**Kick-off: pneumatic actuator for hot runner valve gates**

Moulding companies that run and repair their own injection moulds need an air cylinder that opens and closes the valve pin of one hot runner gate. Their mould shops do the upkeep, so setting and repairs must be possible at the mould with hand tools. We plan for 1,500 units a year.

**Ratings**
- Stroke 8 mm in 0.5 s, closing toward the manifold.
- Filtered air, 6 to 12 bar. At 6 bar, 954 N closing and 848 N opening.
- Pin height adjustable by 1 mm each way from above, with the unit still on the manifold. The pin must also come out from above.

**Where it sits**
- The manifold runs at up to 290 °C. The back plate over the unit is cooled and stays under 80 °C.
- The space between them is 46.15 mm in a cold mould. Heating closes it by 0.15 to 0.22 mm relative to the unit. Manifold and plate may be pressed with 10 kN per gate at most.
- Units stand in rows at 62 mm spacing. Across the row, 25 mm stays clear on both sides of each unit.

**Given interfaces**
- Manifold: two M4 threads on a 24 mm circle, in line across the row, for ISO 4762 screws. A ring boss, 20.9 mm outside, 16 mm inside and 0.4 mm high, is concentric with the pin's bushing.
- Back plate: flat, without fittings. Closing air arrives within 25 mm diameter on the axis, opening air through a 4 mm hole on a 42 mm circle. The holes can lie 0.7 mm off when hot.
- Valve pin: 3.8 mm shank, head 6 mm across and 3 mm high, cut to length by the hot runner builder.

Air must not escape at the plate or along the pin, hot or cold.

We have turning, milling, grinding, spark erosion and assembly in house. Suppliers cover castings, forgings, sintered and moulded parts, springs, seals, heat treatment and plating.

# The design

**What the forces fix**

At 6 bar (0.6 MPa), 954 N needs 1,590 mm², a full circle of 45 mm. Opening needs 1,413 mm². The difference of 177 mm² is a 15 mm rod, on the manifold side only. At 12 bar the piston pushes with 1,909 N and pulls with 1,696 N, and these are the load cases for everything that holds the pin.

Pressure alone is mild. The hard cases are heat from below and the manifold's growth.

**Spending 46 mm of height**

The unit must just touch the plate when hot, so it is 46.0 mm tall. From the manifold up:

- end disc 9 mm
- room for the M4 heads 4.5 mm
- floor 8.5 mm
- air space 1 mm
- piston 11 mm
- stroke 8 mm
- air space 0.5 mm
- cylinder head 3.5 mm

**Main choices**

| Question | Chosen | Alternative | Why it loses |
|---|---|---|---|
| Mounting | A disc is bolted down first, the housing is locked on it | Screws through the cylinder floor | The heads reach in to 8.5 mm from the axis and the rod seal's groove out to 9.25 mm. Sunk heads would cut into the groove, and each screw would be a leak path |
| Cylinder | Hard liner screwed into the housing; opening air runs down between them | Bore in the body, with a drilled air way | An 11 mm² way is a 3.8 mm hole. With 1 mm of wall each side the body is 56.6 mm across, which fits, but it needs a cross hole and a plug, and a worn bore scraps the body |
| Growth | Thin web in the disc as a spring | Solid stack | A wall of 475 mm², 43.5 mm long, squeezed 0.07 mm: 0.07 × 200,000 × 475 / 43.5 = 153 kN, against 10 kN allowed |
| Manifold contact | Narrow ring, about 260 mm² | Full disc face round the boss, about 1,660 mm² | Six times the contact area for heat to enter |
| Pin height | M12 x 1 thread, one turn per millimetre | Shims | Fixed steps, and the pin comes out for every correction |

**Keeping the heat down and the growth soft**

The disc rests on the manifold only with a ring of 28.5 by 21 mm. The ring's 21 mm recess sits on the 20.9 mm boss and centres the unit. The housing bears only on the disc's outer rim. Between the two, a trench from 31 to 43 mm diameter leaves a web 1.3 mm thick. It is both the spring and a narrow path for heat.

I estimate 8.9 kN and 630 MPa in the web at the full 0.07 mm of squeeze, so the disc is hardened to 46 HRC. Both figures need a test.

Rod seal and piston seal lie on the cool side of their guide bands. I expect 155 to 180 °C at the rod seal, against 200 °C for FKM.

**Air through a flat plate**

Two O-rings in the top face seal the lines from each other and from the outside. Their grooves are 1.1 mm deep for a 1.5 mm cord. That gives 27% squeeze in contact and 17% across the cold gap of 0.15 mm.

Closing air enters a 28 mm hole in the liner's head. Four notches in the piston's hub carry it under the opening stop. Opening air enters a ring groove 4 mm wide, so the unit may face either way and the plate's hole may lie 1.5 mm off. It runs through two slots, down a 0.6 mm gap round the liner, past two flats and in at the liner's foot. The flats pass about 11 mm². Filling 11.3 cm³ in 0.5 s makes about 2 m/s there, so the passages do not limit the stroke. There are no hoses, fittings or cables.

**Guiding piston and rod without steel contact**

PTFE bands guide the piston with 0.15 mm of play and the rod with 0.12 mm. Steel clears steel by 0.4 mm on diameter. The O-rings that slide in the stroke are squeezed 12%. A boss under the piston lands on the floor at closing, and a raised ring on its crown lands on the liner's head at opening.

The rod is hollow for the setting thread. Its weakest ring, 14.4 over 12 mm, is 49.8 mm², so 1,909 N gives 38 MPa. The lock screw's 5 N m adds about 3.6 kN at a friction of 0.15, in all 110 MPa against some 650 MPa of yield strength.

**Holding, setting and locking the pin**

The pin's head slides sideways into a T-slot in a holder, and the rod's bore closes the slot. The pin can float at least 0.4 mm each way. Register, spigot and bands can put the holder about 0.25 mm off, so the manifold's bushing alone guides the pin.

A 6 mm nut driver turns the holder from above while a pronged key holds the piston. We make the key from steel tube, 27 mm outside to pass the liner's 28 mm hole and 21 mm inside to let the nut driver and the lock screw through. Its four prongs are 2.8 mm wide and 4 mm long, for the 3 mm notches in the hub. Two flats milled at its upper end, 24 mm apart, take a spanner, because the lock screw's 5 N m would be 370 N at the surface of the bare tube, too much for a hand. One key goes in the box with every order; it isn't in the model yet. A lock screw then jams on the holder's 5 mm top. Friction acts there at about 1.7 mm radius, against 5.7 mm in the holder's thread, so tightening does not drag the setting along. An O-ring on the lock screw keeps closing air away from the pin.

**Pieces, materials and processes**

At 1,500 a year, round pieces come from bar or tube without special tooling. This asks for shapes that tools reach from the two ends, run-outs behind threads and reliefs for grinding wheels.

| Piece | Material | Process |
|---|---|---|
| Housing | Stainless 420, bought at 30 HRC | Turned; both ends ground, the floor in one holding with the rim |
| Liner | Stainless 420, 46 HRC | Turned, milled, hardened; bore, collar and ends ground |
| End disc | Stainless 420, 46 HRC | Turned, drilled, milled, hardened; ring, shoulder and spigot ground |
| Piston with rod | 42CrMo4, bought at 30 HRC | Turned, notched; rod ground, hard chromed, polished |
| Guide band, rod band | PTFE | Turned from tube, slit |
| Pin holder | Tool steel O1, 45 HRC | Turned, hexagon and T-slot milled, hardened |
| Lock screw | 42CrMo4, 45 HRC | Turned, broached, hardened |

Bought: five FKM O-rings (15 x 2, 40 x 2.5, 11.5 x 1.5, 30 x 1.5, 50 x 1.5) and one ISO 4027 M4 x 6 set screw.

**Assembly and repair**

1. Rod band and rod seal go into the floor; band and seal go on the piston.
2. The rod goes through the floor from above. The liner follows over the piston and is screwed down with a pin spanner.
3. On the bench, holder, then lock screw with its seal, go in from above. On the mould they go in after step 4, with the pin hanging in the holder.
4. The disc is bolted to the manifold. The housing goes over its spigot, and the set screw's cone draws it down. The screw lies in line with the M4 screws, so its key works from the clear side of the row.
5. The top seals go in last.

The pin comes out upward with the holder. A worn liner or seal is replaced without scrapping the housing.

**Check against the brief**

| Target | Verdict |
|---|---|
| 954 N closing, 848 N opening at 6 bar | Met as pressure times area, the way cylinders are rated: 0.6 × 1,590 = 954 N and 0.6 × 1,413 = 848 N. The seals may take 150 N of that, which leaves 698 N of pull at the pin; a full 848 N there needs (848 + 150) / 141 = 7.1 bar |
| 6 to 12 bar | Met by calculation for the walls: 30 MPa in the liner at its flats, 29 MPa in the housing's thinnest rim, where 420 yields above 600 MPa. To be tested for the pin holder: I estimate 630 MPa under the pin's head at full pull, and its fatigue must be worked out too |
| Stroke 8 mm | Met: 20.5 mm of bore less 12.5 mm of piston with its stops |
| 0.5 s | To be tested |
| Setting 1 mm each way, pin out from above | Met: 1 mm down to the rod's lip, 1 mm up to the hub's top; the pronged key must still be drawn |
| 62 mm spacing | Met: 55 mm along the row, 55.4 mm over the set screw |
| 46.15 mm space, growth, 10 kN | Height met at nominal size; 8.9 kN is an estimate, to be tested. It grows to 10 kN at 0.079 mm, which leaves unit and pocket 0.009 mm of tolerance toward more squeeze: the web must be softer, or the unit slightly shorter, at some cost to the top seals' squeeze in a cold mould |
| Plate holes 0.7 mm off | Met, up to 1.5 mm |
| No leaks, seal temperature | To be tested in a hot mould, and for leaks in a cold one |
| Hand tools at the mould | Met for setting, with the pronged key. For the liner's 20 N m on the pin spanner, what holds the smooth housing isn't shown: work out the set screw or add flats |
| 1,500 a year | Suits bar turning; not costed |

Weak spots that stay open:

- Only the friction of seals and bands keeps the piston, and so the pin, from turning. Ask the buyer whether any pin tip is shaped.
- The setting thread has no upper stop, because the holder must come out that way. Set over 1.5 mm up, the lock screw strikes the back plate, so the instructions must limit it to the hub's height.
- With the set screw fully tight, the spigot's root may begin to yield at about 0.09 mm of squeeze. That is little more than the 0.07 mm allowed, so pocket depth must be checked on every mould.

design.py (build123d, millimetres) builds the pieces and their assembly, and ends with product, the parts list, where each made piece names the folder of its shop programs. Its other words: bodies: what moves as one, the first standing still; joins: how the copies of a body hold; joints: a tree, each at 0 in the pose drawn; after: joints that move first; holds_by: the pair that keeps a setting, or hand, or load; flexible: thin and springy; stops: copies that meet at the end of a range; order: each copy with the way it comes from, and how far; show: about six seconds of the product at work; stands: false if it is held, hung or bolted down; mounted: what a wall, door or bench holds; comes_out: pulls right out; part_of: the larger machine; yearly: how many are made in a year; spec: the ratings, loads, sizes and flows of such a product; drives: what moves each axis; tools: tool points with their payload.

FILE: design.py
"""Pneumatic valve gate actuator for a hot runner: bore 45, rod 15, stroke 8, pin setting 1 each way.

The end disc is bolted to the manifold, and the housing is locked on it by a set screw. The piston runs
in a liner that is screwed into the housing. The growing manifold presses the top, with its two O-rings,
on the mould's back plate, which feeds both air lines. The valve pin and the two mounting screws
belong to the hot runner and are left out. Each made piece stands along z, with its manifold end at z = 0.
"""

from math import pi, radians, tan

from build123d import *


# Ratings and main sizes
STROKE = 8
SETTING = 1  # the pin's height is set by this much each way
LOW_BAR, HIGH_BAR = 6, 12
STROKE_SECONDS = 0.5
CLOSING_BORE = 2.5  # clear way for the closing air
SEAL_DRAG = 150  # N that piston seal and rod seal take to break away at the highest pressure, an estimate
HOT_PRELOAD = 8900  # N with which the hot manifold presses the top on the back plate at most, an estimate
TIGHTENING = 5  # N m on the lock screw
BORE_D = 45
ROD_D = 15
OVERALL_L = 46  # from the manifold to the back plate

# Edges and fits
EDGE = 0.3
LEAD = 0.5
ROOT_R = 0.8
SEAL_LEAD_W, SEAL_LEAD_L = 0.4, 1.2  # a flat chamfer on edges that an O-ring passes on its way in
CLOSE_PLAY = 0.05  # off the shaft
FREE_PLAY = 0.2
STEEL_PLAY = 0.4  # round piston and rod, so that only their guide bands touch
KEY_PLAY = 0.05  # between a hexagon and its key
PILOT_OVER, CHIP_ROOM = 0.1, 1  # a broach's pilot hole is so much wider and deeper than the socket
POINT_ANGLE = 140  # of drilled holes

# End disc; hardened, since its web is the spring that takes up the manifold's growth
DISC_D, DISC_T, DISC_EDGE_R = 51, 2, 0.4
DISC_H = 9  # with ring and spigot
DISC_BORE_D = 16
PAD_ROOT_D, PAD_D, PAD_H = 30, 28.5, 0.5  # the only ring that touches the hot manifold
PAD_BORE_D = 21  # register: it centres the actuator on the manifold's ring boss round the pin bushing, 20.9 by 16 and 0.4 high
BOLT_HOLE_D, BOLT_CIRCLE_D, BOLTS = 5, 24, 2  # for ISO 4762 M4 screws; the disc fits either way round
SOCKET_D = 47  # in the housing, over the disc's spigot
SPIGOT_PLAY = 0.1  # room for the spigot to spread as the disc warms and dishes
SPIGOT_D = SOCKET_D - SPIGOT_PLAY
SPIGOT_ROOT_R = 0.8
WEB_INNER_D, WEB_OUTER_D = 31, 43  # the trench between the screws' seats and the spigot
WEB_T, WEB_R = 1.3, 1.5  # the web gives 0.07 under the highest preload; the pocket is cut for 0.04
WEB_Z = PAD_H + WEB_T
SHOULDER_Z = PAD_H + DISC_T

# Set screw, ISO 4027 M4 x 6; its cone draws the housing down on the disc and keeps it from turning
SET_D, SET_PITCH = 4, 0.7
SET_L = 6
SET_TOP_D, SET_KEY = 3.1, 2
SET_TIP_D, SET_KEY_DEPTH = 0.4, 2.5
SET_Z = 4  # behind the housing's nose
SET_PROUD = 0.4
SEAT_DRAW = 0.2  # the seat lies so much nearer the manifold, so that the cone bears on its upper flank
SEAT_BACK_X, SEAT_BACK_R = 19.5, 2  # a flat in the trench, and its corners; it leaves a thick wall behind the blind seat
SEAT_Z = SHOULDER_Z + SET_Z - SEAT_DRAW

# O-rings of FKM, bore and cord, and their grooves, diameter and width
# The sliding ones are squeezed 12%, and the spare width of their grooves is packed with PFPE grease
ROD_SEAL, ROD_GROOVE_D, ROD_GROOVE_W = (15, 2), 18.5, 2.7
PISTON_SEAL, PISTON_GROOVE_D, PISTON_GROOVE_W = (40, 2.5), 40.6, 3.2
LOCK_SEAL, LOCK_GROOVE_D, LOCK_GROOVE_W = (11.5, 1.5), 11.6, 2.1
# The back plate squeezes the two on top 27%, and still 17% across the gap of 0.15 in a cold mould
INNER_SEAL, INNER_GROOVE_D, INNER_GROOVE_W = (30, 1.5), 30.4, 2.1  # parts the closing air from the opening air
OUTER_SEAL, OUTER_GROOVE_D = (50, 1.5), 52.8  # keeps the opening air in
TOP_GROOVE_DEPTH = 1.1

BAND_PLAY, BAND_SLIT = 0.15, 3  # room to grow when hot
BAND_D, BAND_BORE_D, BAND_W = BORE_D - BAND_PLAY, 42, 4
BAND_GROOVE_W = BAND_W + FREE_PLAY
ROD_BAND_PLAY, ROD_BAND_SLIT = 0.1, 1.5
ROD_BAND_D, ROD_BAND_BORE_D, ROD_BAND_W = 18, ROD_D + ROD_BAND_PLAY, 2.5
ROD_BAND_GROOVE_W = ROD_BAND_W + FREE_PLAY

# Housing
BODY_D = 55
BODY_L = OVERALL_L - SHOULDER_Z
NOSE_CHAMFER = 1
SOCKET_DEPTH = 11  # leaves an air gap, and room for the ISO 4762 M4 heads
SOCKET_LEAD = 1  # so that the nose bears on the disc's very rim
FLOOR_T, FLOOR_LAND = 8.5, 0.9  # the land lies under each of the floor's two grooves
FLOOR_Z = SOCKET_DEPTH + FLOOR_T
ROD_WAY_D = ROD_D + STEEL_PLAY
ROD_BAND_GROOVE_Z = SOCKET_DEPTH + FLOOR_LAND
ROD_GROOVE_Z = ROD_BAND_GROOVE_Z + ROD_BAND_GROOVE_W + FLOOR_LAND
GALLERY_D, GALLERY_W = 49.4, 2  # the thread's run-out, which leads the opening air round the liner's foot
MOUNT_D, MOUNT_PITCH, MOUNT_L = 49, 0.75, 6  # the liner's thread M49 x 0.75, and its top above the floor
MOUNT_CORE_D = MOUNT_D - MOUNT_PITCH
JACKET_D = MOUNT_D + FREE_PLAY  # centres the liner's collar; above that the opening air runs down in it
OUTER_GROOVE_Z = BODY_L - TOP_GROOVE_DEPTH
VENT_D, VENT_R, VENT_DEPTH = 6, 10, 0.3  # lets the opening air behind the closing stop
SEAT_APEX_R = BODY_D / 2 + SET_PROUD - SET_L - SET_TIP_D / 2 - SEAT_DRAW  # the set screw's cone seat in the spigot

# Piston
CHROME, ROD_UNDER = 0.01, 0.02  # the plating a side; the plated rod is so much under size, 15 f7
ROD_TRUE_D = ROD_D - ROD_UNDER - 2 * CHROME
ROD_L = SHOULDER_Z + FLOOR_Z - PAD_H  # closed, the rod's end is level with the disc's face
ROD_MOUTH_D, LIP_T = 10, 1.2  # the lip inside the rod's end; the holder stops on it at the lowest setting
ROD_RELIEF_D, ROD_RELIEF_W = 14.4, 1.3  # run-out for the grinding wheel
BOSS_D, BOSS_H = 22, 1  # closing stop; keeps an air space under the piston
STOP_D, STOP_H = 34, 0.5  # opening stop; keeps an air space over the piston
PISTON_D, PISTON_T = BORE_D - STEEL_PLAY, 11
LOWER_LAND, UPPER_LAND = 1.4, 1.2  # under the band and above the seal
HUB_D, HUB_H = 26, 3.5
NOTCH_W, NOTCH_DEPTH, NOTCHES = 3, 4.5, 4  # for the pronged key that holds the piston while the pin is set
NOTCH_R, NOTCH_L = 10.5, 7  # from clear of the seal's bore out under the opening stop, for the closing air
THREAD_D, THREAD_PITCH = 12, 1  # setting thread M12 x 1
THREAD_CORE_D = THREAD_D - THREAD_PITCH
THREAD_LEAD = 0.7  # chamfer to under the thread's root
TAP_ROOM, TAP_LEAD = 1.5 * THREAD_PITCH, 3 * THREAD_PITCH  # ahead of the tap's tip, and from there to the full thread
TAP_TIP_Z = LIP_T + TAP_ROOM
WELL_D, WELL_DEPTH = 14, 7  # smooth bore for the lock screw's seal; the head clears its floor at every setting
UNDERSIDE_Z = ROD_L + BOSS_H
CROWN_Z = UNDERSIDE_Z + PISTON_T
STOP_Z = CROWN_Z + STOP_H
PISTON_L = CROWN_Z + HUB_H
BAND_GROOVE_Z = UNDERSIDE_Z + LOWER_LAND
PISTON_GROOVE_Z = CROWN_Z - UPPER_LAND - PISTON_GROOVE_W

# Liner: the cylinder and its head. It is screwed down on the floor with 20 N m, and its top is level with the housing's rim
LINER_D, LINER_L = 48, BODY_L - FLOOR_Z
BORE_L = BOSS_H + PISTON_T + STOP_H + STROKE
BORE_LEAD_W, BORE_LEAD_L = 0.7, 2.2  # at the foot; it starts 0.8 wider than the fitted piston seal
BORE_RELIEF_D, BORE_RELIEF_W = 45.4, 1.5  # run-out for the grinding wheel
LINER_THREAD_L = MOUNT_L + LEAD
MOUNT_UNDER = 0.15  # the thread is cut so much under size, and is 6g once it has grown in hardening
MOUNT_RELIEF_D = 47.8  # the thread's relief, diameter to DIN 76
COLLAR_D, COLLAR_Z, COLLAR_W = JACKET_D - CLOSE_PLAY, 8, 3  # behind the thread's relief
LINER_FLATS, FLATS_L = 46.8, 12  # two flats lead the opening air past collar and thread
INLET_W, INLET_H = 10, 1  # a notch in the foot under each flat
HEAD_HOLE_D = 28  # for the closing air, the piston's hub and the setting keys
FEED_CIRCLE_D, FEED_W, FEED_DEPTH = 42, 4, 1  # ring groove under the plate's 4 mm opening-air hole, which may lie 1.5 off
SLOT_DEPTH, SLOTS = 2, 2  # from the ring groove to the jacket; they also take the pin spanner

# Pin holder, for a valve pin of 3.8 whose T-head of 6 x 3 slides in from the side. A nut driver on its hexagon sets the pin
PIN_D, PIN_HEAD_H = 3.8, 3
PIN_FLOAT, HEAD_FLOAT = 0.4, 0.1  # sideways each way, where register, spigot and bands stray 0.25 at most; and endwise
PIN_SLOT_W, PIN_SLOT_L = PIN_D + 2 * PIN_FLOAT, 3
HEAD_SLOT_W, HEAD_SLOT_L = 7, PIN_HEAD_H + HEAD_FLOAT
HEAD_SLOT_R = 0.3  # in the corners of seat and roof
HOLDER_TIP_D = ROD_MOUTH_D - FREE_PLAY  # passes the rod's lip
HOLDER_NOSE_D, HOLDER_NOSE_L = THREAD_CORE_D - FREE_PLAY, TAP_TIP_Z + TAP_LEAD + LEAD  # plain, so that its thread stays clear of the tap's lead
HOLDER_BODY_L = 16.3
HOLDER_KEY, HOLDER_HEAD_D, HOLDER_HEAD_H = 6, 7, 3  # the hexagon and its blank
HOLDER_TOP_D = 5  # the lock screw bears on so small a face that it can't drag the setting along
HOLDER_L = HOLDER_BODY_L + HOLDER_HEAD_H
HOLDER_RECESS = SETTING  # behind the rod's end, at the middle of the setting range

# Lock screw, M12 x 1. Its hollow end goes over the holder's hexagon and jams on its top
LOCK_HOLLOW_D, LOCK_HOLLOW_DEPTH = 7.5, 2.7
LOCK_HEAD_D, LOCK_HEAD_H, LOCK_LAND = WELL_D - FREE_PLAY, 4, 0.8
LOCK_RELIEF_D, LOCK_RELIEF_W = 10.4, 1.5
LOCK_KEY, LOCK_KEY_DEPTH = 5, 5  # blind, so that the hollow rod stays shut
LOCK_Z = HOLDER_RECESS + HOLDER_L - LOCK_HOLLOW_DEPTH  # from the rod's end
LOCK_L = PISTON_L - SETTING - LOCK_Z  # at the highest setting its top is level with the hub
LOCK_THREAD_L = LOCK_L - LOCK_HEAD_H - LOCK_RELIEF_W
LOCK_GROOVE_Z = LOCK_L - LOCK_HEAD_H + LOCK_LAND

UPRIGHT = (Align.CENTER, Align.CENTER, Align.MIN)
HANGING = (Align.CENTER, Align.CENTER, Align.MAX)


def rim(piece, d, z):
    """The circular edges of diameter d at height z."""
    circles = piece.edges().filter_by(GeomType.CIRCLE)
    return [e for e in circles if abs(e.radius - d / 2) < 1e-4 and abs(e.arc_center.Z - z) < 1e-4]


def ring(inner_d, outer_d, z, width):
    """A plain ring that stands on z: what a groove takes away."""
    with BuildPart(mode=Mode.PRIVATE) as groove:
        with BuildSketch(Plane.XY.offset(z)):
            Circle(outer_d / 2)
            Circle(inner_d / 2, mode=Mode.SUBTRACT)
        extrude(amount=width)
    return groove.part


def point_length(d):
    """How far a drill's point runs ahead of its full diameter."""
    return d / 2 / tan(radians(POINT_ANGLE / 2))


def drilled(d, top, depth):
    """A blind hole from top downward, with the drill's point."""
    with BuildPart(mode=Mode.PRIVATE) as hole:
        with BuildSketch(Plane.XZ):
            Polygon((0, top), (0, top - depth - point_length(d)), (d / 2, top - depth), (d / 2, top), align=None)
        revolve(axis=Axis.Z)
    return hole.part


def hexagon(key, top, depth):
    """A hexagon socket for that key, from top downward."""
    with BuildPart(mode=Mode.PRIVATE) as socket:
        with BuildSketch(Plane.XY.offset(top)):
            RegularPolygon((key + KEY_PLAY) / 2, 6, major_radius=False)
        extrude(amount=-depth)
    return socket.part


def pilot_d(key):
    """The drill that goes before the broach."""
    return key + PILOT_OVER


def key_socket(key, top, depth):
    """A broached socket: the pilot hole with its chip room, a lead-in and the hexagon."""
    pilot_r = pilot_d(key) / 2
    with BuildPart(mode=Mode.PRIVATE) as socket:
        add(drilled(pilot_d(key), top, depth + CHIP_ROOM))
        with Locations((0, 0, top)):
            Cone(pilot_r, pilot_r + EDGE, EDGE, align=HANGING)
        add(hexagon(key, top, depth))
    return socket.part


def split_band(d, bore_d, width, slit):
    """A guide band, slit so that it springs into its groove."""
    with BuildPart() as band:
        with BuildSketch():
            Circle(d / 2)
            Circle(bore_d / 2, mode=Mode.SUBTRACT)
            Rectangle(d, slit, align=(Align.MIN, Align.CENTER), mode=Mode.SUBTRACT)
        extrude(amount=width)
    return band.part


def make_end_disc():
    with BuildPart() as disc:
        with BuildSketch(Plane.XZ):
            Polygon((DISC_BORE_D / 2, PAD_H), (PAD_BORE_D / 2, PAD_H), (PAD_BORE_D / 2, 0), (PAD_D / 2, 0),
                    (PAD_ROOT_D / 2, PAD_H), (DISC_D / 2, PAD_H), (DISC_D / 2, SHOULDER_Z), (SPIGOT_D / 2, SHOULDER_Z),
                    (SPIGOT_D / 2, DISC_H), (DISC_BORE_D / 2, DISC_H), align=None)
        revolve(axis=Axis.Z)
        fillet(rim(disc, DISC_D, PAD_H), DISC_EDGE_R)
        fillet(rim(disc, SPIGOT_D, SHOULDER_Z), SPIGOT_ROOT_R)
        chamfer(rim(disc, SPIGOT_D, DISC_H), LEAD)
        chamfer(rim(disc, DISC_BORE_D, DISC_H), EDGE)
        with BuildSketch(Plane.XY.offset(WEB_Z)) as trench:
            Circle(WEB_OUTER_D / 2)
            split(bisect_by=Plane.YZ.offset(SEAT_BACK_X), keep=Keep.BOTTOM)
            fillet(trench.vertices().group_by(Axis.X)[-1], SEAT_BACK_R)
            Circle(WEB_INNER_D / 2, mode=Mode.SUBTRACT)
        extrude(amount=DISC_H, mode=Mode.SUBTRACT)
        fillet(disc.edges().filter_by_position(Axis.Z, WEB_Z - EDGE, WEB_Z + EDGE), WEB_R)
        with Locations((0, 0, DISC_H)), PolarLocations(BOLT_CIRCLE_D / 2, BOLTS):
            CounterSinkHole(BOLT_HOLE_D / 2, BOLT_HOLE_D / 2 + EDGE, counter_sink_angle=90)
        with Locations(Plane.YZ.offset(SEAT_APEX_R)), Locations((0, SEAT_Z)):
            Cone(0, SET_D / 2, SET_D / 2, align=UPRIGHT, mode=Mode.SUBTRACT)
    return disc.part


def make_housing():
    mount_z = FLOOR_Z + MOUNT_L
    with BuildPart() as housing:
        with BuildSketch(Plane.XZ):
            Polygon((SOCKET_D / 2, 0), (BODY_D / 2, 0), (BODY_D / 2, BODY_L), (OUTER_GROOVE_D / 2, BODY_L),
                    (OUTER_GROOVE_D / 2, OUTER_GROOVE_Z), (JACKET_D / 2, OUTER_GROOVE_Z),
                    (JACKET_D / 2, mount_z + (JACKET_D - MOUNT_CORE_D) / 2), (MOUNT_CORE_D / 2, mount_z), (MOUNT_CORE_D / 2, FLOOR_Z),
                    (ROD_WAY_D / 2, FLOOR_Z), (ROD_WAY_D / 2, SOCKET_DEPTH), (SOCKET_D / 2, SOCKET_DEPTH), align=None)
        revolve(axis=Axis.Z)
        chamfer(rim(housing, BODY_D, 0), NOSE_CHAMFER)
        chamfer(rim(housing, SOCKET_D, 0), SOCKET_LEAD)
        chamfer(rim(housing, BODY_D, BODY_L) + rim(housing, JACKET_D, OUTER_GROOVE_Z), EDGE)
        chamfer(rim(housing, ROD_WAY_D, FLOOR_Z) + rim(housing, ROD_WAY_D, SOCKET_DEPTH), EDGE)
        fillet(rim(housing, SOCKET_D, SOCKET_DEPTH), ROOT_R)
        add(ring(ROD_D, ROD_BAND_D, ROD_BAND_GROOVE_Z, ROD_BAND_GROOVE_W), mode=Mode.SUBTRACT)
        add(ring(ROD_D, ROD_GROOVE_D, ROD_GROOVE_Z, ROD_GROOVE_W), mode=Mode.SUBTRACT)
        add(ring(BORE_D, GALLERY_D, FLOOR_Z, GALLERY_W), mode=Mode.SUBTRACT)
        with Locations((0, 0, FLOOR_Z)):
            Cylinder(MOUNT_D / 2, MOUNT_L + LEAD, align=UPRIGHT, mode=Mode.SUBTRACT)
        with Locations((VENT_R, 0, FLOOR_Z)):
            Cylinder(VENT_D / 2, VENT_DEPTH, align=HANGING, mode=Mode.SUBTRACT)
        with BuildSketch(Plane.YZ), Locations((0, SET_Z)):
            Circle(SET_D / 2)
        extrude(amount=BODY_D, mode=Mode.SUBTRACT)
    return housing.part


def make_liner():
    collar_top = COLLAR_Z + COLLAR_W
    with BuildPart() as liner:
        with BuildSketch(Plane.XZ):
            Polygon((BORE_D / 2 + BORE_LEAD_W, 0), (MOUNT_D / 2, 0), (MOUNT_D / 2, LINER_THREAD_L), (MOUNT_RELIEF_D / 2, LINER_THREAD_L),
                    (MOUNT_RELIEF_D / 2, COLLAR_Z), (COLLAR_D / 2, COLLAR_Z), (COLLAR_D / 2, collar_top),
                    (LINER_D / 2, collar_top + (COLLAR_D - LINER_D) / 2), (LINER_D / 2, LINER_L), (HEAD_HOLE_D / 2, LINER_L),
                    (HEAD_HOLE_D / 2, BORE_L), (BORE_D / 2, BORE_L), (BORE_D / 2, BORE_LEAD_L), align=None)
        revolve(axis=Axis.Z)
        chamfer(rim(liner, MOUNT_D, 0), LEAD)
        chamfer(rim(liner, COLLAR_D, COLLAR_Z) + rim(liner, LINER_D, LINER_L), EDGE)
        chamfer(rim(liner, HEAD_HOLE_D, BORE_L) + rim(liner, HEAD_HOLE_D, LINER_L), EDGE)
        add(ring(STOP_D, BORE_RELIEF_D, BORE_L - BORE_RELIEF_W, BORE_RELIEF_W), mode=Mode.SUBTRACT)
        add(ring(INNER_GROOVE_D, INNER_GROOVE_D + 2 * INNER_GROOVE_W, LINER_L - TOP_GROOVE_DEPTH, TOP_GROOVE_DEPTH), mode=Mode.SUBTRACT)
        add(ring(FEED_CIRCLE_D - FEED_W, FEED_CIRCLE_D + FEED_W, LINER_L - FEED_DEPTH, FEED_DEPTH), mode=Mode.SUBTRACT)
        with BuildSketch(Plane.XY.offset(LINER_L)), PolarLocations(LINER_D / 2, SLOTS):
            SlotCenterToCenter(LINER_D - FEED_CIRCLE_D, FEED_W)
        extrude(amount=-SLOT_DEPTH, mode=Mode.SUBTRACT)
        with BuildSketch():
            Circle(BODY_D / 2)
            Rectangle(LINER_FLATS, BODY_D, mode=Mode.SUBTRACT)
        extrude(amount=FLATS_L, mode=Mode.SUBTRACT)
        Box(BODY_D, INLET_W, INLET_H, align=UPRIGHT, mode=Mode.SUBTRACT)
    return liner.part


def make_piston():
    rod_r, well_z = ROD_TRUE_D / 2, PISTON_L - WELL_DEPTH
    with BuildPart() as piston:
        with BuildSketch(Plane.XZ):
            Polygon((ROD_MOUTH_D / 2, 0), (rod_r - SEAL_LEAD_W, 0), (rod_r, SEAL_LEAD_L), (rod_r, ROD_L),
                    (BOSS_D / 2, ROD_L), (BOSS_D / 2 + BOSS_H, UNDERSIDE_Z), (PISTON_D / 2, UNDERSIDE_Z),
                    (PISTON_D / 2, CROWN_Z), (STOP_D / 2 + STOP_H, CROWN_Z), (STOP_D / 2, STOP_Z), (HUB_D / 2, STOP_Z), (HUB_D / 2, PISTON_L),
                    (WELL_D / 2 + SEAL_LEAD_W, PISTON_L), (WELL_D / 2, PISTON_L - SEAL_LEAD_L), (WELL_D / 2, well_z),
                    (THREAD_CORE_D / 2, well_z), (THREAD_CORE_D / 2, LIP_T), (ROD_MOUTH_D / 2, LIP_T), align=None)
        revolve(axis=Axis.Z)
        chamfer(rim(piston, PISTON_D, UNDERSIDE_Z) + rim(piston, ROD_MOUTH_D, 0), LEAD)
        chamfer(rim(piston, PISTON_D, CROWN_Z) + rim(piston, HUB_D, PISTON_L), EDGE)
        chamfer(rim(piston, THREAD_CORE_D, well_z), THREAD_LEAD)
        fillet(rim(piston, HUB_D, STOP_Z), ROOT_R)
        add(ring(ROD_RELIEF_D, ROD_D, ROD_L - ROD_RELIEF_W, ROD_RELIEF_W), mode=Mode.SUBTRACT)
        add(ring(BAND_BORE_D, BORE_D, BAND_GROOVE_Z, BAND_GROOVE_W), mode=Mode.SUBTRACT)
        add(ring(PISTON_GROOVE_D, BORE_D, PISTON_GROOVE_Z, PISTON_GROOVE_W), mode=Mode.SUBTRACT)
        with Locations((0, 0, PISTON_L)):
            Hole(THREAD_D / 2, PISTON_L - TAP_TIP_Z)
        with BuildSketch(Plane.XY.offset(PISTON_L)), PolarLocations(NOTCH_R + NOTCH_L / 2, NOTCHES):
            SlotCenterToCenter(NOTCH_L, NOTCH_W)
        extrude(amount=-NOTCH_DEPTH, mode=Mode.SUBTRACT)
    return piston.part


def make_guide_band():
    return split_band(BAND_D, BAND_BORE_D, BAND_W, BAND_SLIT)


def make_rod_band():
    return split_band(ROD_BAND_D, ROD_BAND_BORE_D, ROD_BAND_W, ROD_BAND_SLIT)


def make_pin_holder():
    with BuildPart() as holder:
        with BuildSketch(Plane.XZ):
            Polygon((0, 0), (HOLDER_TIP_D / 2, 0), (HOLDER_TIP_D / 2, LIP_T), (HOLDER_NOSE_D / 2, LIP_T), (HOLDER_NOSE_D / 2, HOLDER_NOSE_L),
                    (THREAD_D / 2, HOLDER_NOSE_L + (THREAD_D - HOLDER_NOSE_D) / 2), (THREAD_D / 2, HOLDER_BODY_L),
                    (HOLDER_HEAD_D / 2, HOLDER_BODY_L), (HOLDER_HEAD_D / 2, HOLDER_L - LEAD), (HOLDER_TOP_D / 2, HOLDER_L),
                    (0, HOLDER_L), align=None)
        revolve(axis=Axis.Z)
        chamfer(rim(holder, HOLDER_TIP_D, 0), EDGE)
        chamfer(rim(holder, THREAD_D, HOLDER_BODY_L), THREAD_LEAD)
        with BuildSketch(), Locations((THREAD_D / 2, 0)):
            SlotCenterToCenter(THREAD_D, PIN_SLOT_W)
        extrude(amount=PIN_SLOT_L, mode=Mode.SUBTRACT)
        with BuildSketch(Plane.XY.offset(PIN_SLOT_L)), Locations((THREAD_D / 2, 0)):
            SlotCenterToCenter(THREAD_D, HEAD_SLOT_W)
        head_slot = extrude(amount=HEAD_SLOT_L, mode=Mode.PRIVATE)
        add(head_slot.fillet(HEAD_SLOT_R, head_slot.edges().filter_by(Plane.XY)), mode=Mode.SUBTRACT)
        with BuildSketch(Plane.XY.offset(HOLDER_BODY_L)):
            Circle(THREAD_D / 2)
            RegularPolygon((HOLDER_KEY - KEY_PLAY) / 2, 6, major_radius=False, mode=Mode.SUBTRACT)
        extrude(amount=HOLDER_HEAD_H, mode=Mode.SUBTRACT)
    return holder.part


def make_lock_screw():
    with BuildPart() as screw:
        Cylinder(THREAD_D / 2, LOCK_L, align=UPRIGHT)
        with Locations((0, 0, LOCK_L)):
            Cylinder(LOCK_HEAD_D / 2, LOCK_HEAD_H, align=HANGING)
        chamfer(rim(screw, THREAD_D, 0), THREAD_LEAD)
        chamfer(rim(screw, LOCK_HEAD_D, LOCK_L) + rim(screw, LOCK_HEAD_D, LOCK_L - LOCK_HEAD_H), EDGE)
        add(ring(LOCK_RELIEF_D, THREAD_D, LOCK_THREAD_L, LOCK_RELIEF_W), mode=Mode.SUBTRACT)
        add(ring(LOCK_GROOVE_D, WELL_D, LOCK_GROOVE_Z, LOCK_GROOVE_W), mode=Mode.SUBTRACT)
        Cylinder(LOCK_HOLLOW_D / 2, LOCK_HOLLOW_DEPTH, align=UPRIGHT, mode=Mode.SUBTRACT)
        chamfer(rim(screw, LOCK_HOLLOW_D, 0), EDGE)
        add(key_socket(LOCK_KEY, LOCK_L, LOCK_KEY_DEPTH), mode=Mode.SUBTRACT)
    return screw.part


def make_set_screw():
    """Its origin is the middle of its top; the cone points to -z."""
    with BuildPart() as screw:
        Cylinder(SET_D / 2, SET_L, align=HANGING)
        chamfer(rim(screw, SET_D, 0), (SET_D - SET_TOP_D) / 2)
        chamfer(rim(screw, SET_D, -SET_L), (SET_D - SET_TIP_D) / 2)
        add(hexagon(SET_KEY, 0, SET_KEY_DEPTH), mode=Mode.SUBTRACT)
    return screw.part


def make_o_ring(bore, cord, seat_d=0):
    """As fitted: stretched on its seat, but not yet squeezed."""
    with BuildPart() as o_ring:
        Torus((max(bore, seat_d) + cord) / 2, cord / 2)
    return o_ring.part


AXIS_Z = BODY_D / 2
HOUSING_Y = SHOULDER_Z
LINER_Y = HOUSING_Y + FLOOR_Z
PISTON_Y = LINER_Y + BORE_L - STOP_Z
HOLDER_Y = PISTON_Y + HOLDER_RECESS
LOCK_Y = PISTON_Y + LOCK_Z
TOP_GROOVE_Y = OVERALL_L - TOP_GROOVE_DEPTH


def on_axis(y):
    return Location((0, y, AXIS_Z), (-90, 0, 0))


if __name__ == "__main__":
    assembly = Compound(children=[
        on_axis(HOUSING_Y) * make_housing(),  # Housing-1
        on_axis(0) * make_end_disc(),  # End disc-1
        Location((BODY_D / 2 + SET_PROUD, HOUSING_Y + SET_Z, AXIS_Z), (0, 90, 0)) * make_set_screw(),  # Set screw-1
        on_axis(HOUSING_Y + ROD_GROOVE_Z + ROD_GROOVE_W / 2) * make_o_ring(*ROD_SEAL, ROD_TRUE_D),  # Rod seal-1
        on_axis(HOUSING_Y + ROD_BAND_GROOVE_Z + FREE_PLAY / 2) * make_rod_band(),  # Rod band-1
        on_axis(LINER_Y) * make_liner(),  # Liner-1
        on_axis(TOP_GROOVE_Y + INNER_SEAL[1] / 2) * make_o_ring(*INNER_SEAL),  # Inner top seal-1
        on_axis(TOP_GROOVE_Y + OUTER_SEAL[1] / 2) * make_o_ring(*OUTER_SEAL),  # Outer top seal-1
        on_axis(PISTON_Y) * make_piston(),  # Piston-1
        on_axis(PISTON_Y + PISTON_GROOVE_Z + PISTON_GROOVE_W / 2) * make_o_ring(*PISTON_SEAL, PISTON_GROOVE_D),  # Piston seal-1
        on_axis(PISTON_Y + BAND_GROOVE_Z + FREE_PLAY / 2) * make_guide_band(),  # Guide band-1
        on_axis(HOLDER_Y) * make_pin_holder(),  # Pin holder-1
        on_axis(LOCK_Y) * make_lock_screw(),  # Lock screw-1
        on_axis(LOCK_Y + LOCK_GROOVE_Z + LOCK_GROOVE_W / 2) * make_o_ring(*LOCK_SEAL, LOCK_GROOVE_D),  # Lock seal-1
    ])


def thread(male, d, pitch, z0, z1):
    return {"male": male, "d": d, "pitch": pitch, "from": [0, 0, z0], "to": [0, 0, z1]}


def o_ring(size):
    return {"bought": "ORING {}x{}".format(*size), "material": "rubber FKM", "finish": "black rubber"}


def closing_force(bar):
    return round(bar / 10 * pi / 4 * BORE_D**2)


def opening_force(bar):
    return round(bar / 10 * pi / 4 * (BORE_D**2 - ROD_D**2))


TOP, MANIFOLD = [0, 1, 0], [0, -1, 0]
SETTING_TURN = 360 * SETTING / THREAD_PITCH
LOCK_TURN = 360 * (PISTON_Y + PISTON_L - WELL_DEPTH - LOCK_Y) / THREAD_PITCH  # until it is off its thread
HOLDER_TURN = 360 * (PISTON_Y + PISTON_L - WELL_DEPTH - HOLDER_Y - HOLDER_NOSE_L) / THREAD_PITCH  # likewise
ROOM_R = (STOP_D + BORE_D) / 4  # midway across the air rooms
PIN_SEAT = [0, HOLDER_Y + PIN_SLOT_L, AXIS_Z]
PIN_ROOF = [0, HOLDER_Y + PIN_SLOT_L + HEAD_SLOT_L, AXIS_Z]

# Supply: air at 6 to 12 bar and 5 l/min, from a 5/2 valve outside the mould. There are no electrics.
# Closing air: back plate, hole in the liner's head inside the inner top seal, notches, piston's crown.
# Opening air: back plate, ring groove between the two top seals, slots, jacket, flats, gallery, inlets, piston's underside.
product = {
    "name": "Pneumatic valve gate actuator",
    "yearly": 1500,
    "part_of": "hot runner of an injection mould",
    "stands": False,
    "mounted": ["End disc-1"],
    "pieces": {
        "Housing": {"folder": "housing", "material": "stainless steel 420", "finish": "stainless steel",
                    "threads": [thread(False, MOUNT_D, MOUNT_PITCH, FLOOR_Z + MOUNT_L, FLOOR_Z + GALLERY_W)]},
        "Liner": {"folder": "liner", "material": "stainless steel 420", "finish": "stainless steel",
                  "threads": [thread(True, MOUNT_D, MOUNT_PITCH, 0, LINER_THREAD_L)]},
        "End disc": {"folder": "end_disc", "material": "stainless steel 420", "finish": "stainless steel"},
        "Piston": {"folder": "piston", "material": "alloy steel 42CrMo4", "finish": "chrome",
                   "threads": [thread(False, THREAD_D, THREAD_PITCH, PISTON_L - WELL_DEPTH, TAP_TIP_Z)]},
        "Guide band": {"folder": "guide_band", "material": "PTFE", "finish": "#8a6a48 plastic", "flexible": True},
        "Rod band": {"folder": "rod_band", "material": "PTFE", "finish": "#8a6a48 plastic", "flexible": True},
        "Pin holder": {"folder": "pin_holder", "material": "tool steel O1", "finish": "steel",
                       "threads": [thread(True, THREAD_D, THREAD_PITCH, HOLDER_NOSE_L, HOLDER_BODY_L)]},
        "Lock screw": {"folder": "lock_screw", "material": "alloy steel 42CrMo4", "finish": "blackened steel",
                       "threads": [thread(True, THREAD_D, THREAD_PITCH, 0, LOCK_THREAD_L)]},
        "Set screw": {"bought": "cone point set screw ISO 4027 M4 x 6", "material": "steel", "finish": "blackened steel", "grams": 0.4,
                      "threads": [thread(True, SET_D, SET_PITCH, 0, -SET_L)]},
        "Rod seal": o_ring(ROD_SEAL),
        "Piston seal": o_ring(PISTON_SEAL),
        "Lock seal": o_ring(LOCK_SEAL),
        "Inner top seal": o_ring(INNER_SEAL),
        "Outer top seal": o_ring(OUTER_SEAL),
    },
    "bodies": {
        "cylinder": ["Housing-1", "End disc-1", "Set screw-1", "Rod seal-1", "Rod band-1", "Liner-1", "Inner top seal-1", "Outer top seal-1"],
        "piston": ["Piston-1", "Piston seal-1", "Guide band-1"],
        "holder": ["Pin holder-1"],
        "lock": ["Lock screw-1", "Lock seal-1"],
    },
    # until the back plate is on, the inner top seal grips its groove's inner wall, and the outer one its outer wall
    "joins": [["Rod band-1", "Housing-1", "snap"], ["Guide band-1", "Piston-1", "snap"],
              ["Inner top seal-1", "Liner-1", "press"], ["Outer top seal-1", "Housing-1", "press"]],
    "joints": [
        # nothing but its seals keeps the piston from turning
        {"name": "stroke", "type": "slide", "on": "cylinder", "moves": "piston", "at": [0, PISTON_Y + UNDERSIDE_Z, AXIS_Z],
         "axis": MANIFOLD, "range": [0, STROKE]},
        {"name": "lock", "type": "screw", "on": "piston", "moves": "lock", "at": [0, LOCK_Y, AXIS_Z], "axis": TOP,
         "pitch": THREAD_PITCH, "range": [0, LOCK_TURN], "comes_out": True},
        # the pin is set within one turn each way, with the lock screw lifted away; to change the pin, the holder screws on out of the top
        {"name": "pin setting", "type": "screw", "on": "piston", "moves": "holder", "at": [0, HOLDER_Y + HOLDER_NOSE_L, AXIS_Z], "axis": TOP,
         "pitch": THREAD_PITCH, "range": [-SETTING_TURN, HOLDER_TURN], "after": {"lock": LOCK_TURN}, "comes_out": True,
         "holds_by": ["Lock screw-1", "Pin holder-1"]},
    ],
    "stops": [
        {"joint": "stroke", "at": 0, "between": ["Piston-1", "Liner-1"]},
        {"joint": "stroke", "at": STROKE, "between": ["Piston-1", "Housing-1"]},
        {"joint": "lock", "at": 0, "between": ["Lock screw-1", "Pin holder-1"]},
        {"joint": "pin setting", "at": -SETTING_TURN, "between": ["Pin holder-1", "Piston-1"]},
    ],
    "drives": [{"joint": "stroke", "by": ["Liner-1", "Piston-1"], "rated": closing_force(LOW_BAR), "peak": closing_force(HIGH_BAR),
                "speed": STROKE / STROKE_SECONDS, "brake": False}],
    "tools": [{"on": "Pin holder-1", "at": PIN_SEAT, "payload_kg": round(opening_force(LOW_BAR) / 9.81)}],
    # on the bench; in the mould the disc is bolted down first, and the holder goes in with the pin hanging in its slot
    "order": [
        {"put": ["Housing-1"]},
        {"put": ["Rod band-1"], "from": MANIFOLD, "travel": 20},
        {"put": ["Rod seal-1"], "from": TOP, "travel": 35},
        {"group": "piston", "steps": [
            {"put": ["Piston-1"]},
            {"put": ["Guide band-1"], "from": MANIFOLD, "travel": 30},
            {"put": ["Piston seal-1"], "from": TOP, "travel": 15}]},
        {"put": ["@piston"], "from": TOP, "travel": 45},
        {"put": ["Liner-1"], "from": TOP, "travel": 30},
        {"put": ["Pin holder-1"], "from": TOP, "travel": 45},
        {"group": "lock", "steps": [
            {"put": ["Lock screw-1"]},
            {"put": ["Lock seal-1"], "from": TOP, "travel": 10}]},
        {"put": ["@lock"], "from": TOP, "travel": 20},
        {"put": ["End disc-1"], "from": MANIFOLD, "travel": 15},
        {"put": ["Set screw-1"], "from": [1, 0, 0], "travel": 10},
        {"put": ["Inner top seal-1", "Outer top seal-1"], "from": TOP, "travel": 10},
    ],
    "show": [
        {"move": {"stroke": STROKE}, "seconds": STROKE_SECONDS},
        {"move": {"stroke": 0}, "seconds": STROKE_SECONDS},
        {"move": {"lock": LOCK_TURN}, "seconds": 1},
        {"move": {"pin setting": -SETTING_TURN}, "seconds": 0.5},
        {"move": {"pin setting": SETTING_TURN}, "seconds": 1},
        {"move": {"pin setting": 0}, "seconds": 0.5},
        {"move": {"lock": 0}, "seconds": 1},
        {"move": {"stroke": STROKE}, "seconds": STROKE_SECONDS},
        {"move": {"stroke": 0}, "seconds": STROKE_SECONDS},
    ],
    "spec": {
        "size": [BODY_D + SET_PROUD, TOP_GROOVE_Y + OUTER_SEAL[1], BODY_D],  # with the top seals not yet squeezed
        "grams": 620,
        "mates": [["End disc-1", f"PCD {BOLT_CIRCLE_D}"]],
        "work": [{"drive": "stroke", "by": "fluid", "out": "stroke", "travel": STROKE,
                  "newtons": closing_force(HIGH_BAR) - SEAL_DRAG, "rated": closing_force(HIGH_BAR)}],
        "loads": [
            {"in": "Housing-1", "bar": HIGH_BAR},
            {"in": "Liner-1", "bar": HIGH_BAR},
            {"on": "Housing-1", "newtons": HOT_PRELOAD, "way": MANIFOLD, "at": [0, OVERALL_L, AXIS_Z]},
            {"joint": "lock", "newton_metres": TIGHTENING},
            {"on": "Pin holder-1", "newtons": closing_force(HIGH_BAR), "way": TOP, "at": PIN_ROOF},
            {"on": "Pin holder-1", "newtons": opening_force(HIGH_BAR), "way": MANIFOLD, "at": PIN_SEAT},
        ],
        # each path as it lies when its air is switched on; the back plate that closes the top belongs to the mould
        "flows": [
            {"of": "air", "bar": HIGH_BAR, "in": [FEED_CIRCLE_D / 2, OVERALL_L - FEED_DEPTH, AXIS_Z],
             "out": [-ROOM_R, LINER_Y + BOSS_H / 2, AXIS_Z], "open": {"stroke": STROKE}, "bore": BOSS_H},
            {"of": "air", "bar": HIGH_BAR, "in": [NOTCH_R, OVERALL_L - LEAD, AXIS_Z],
             "out": [-NOTCH_R - NOTCH_L, PISTON_Y + CROWN_Z, AXIS_Z], "open": {"stroke": 0}, "bore": CLOSING_BORE},
        ],
    },
}
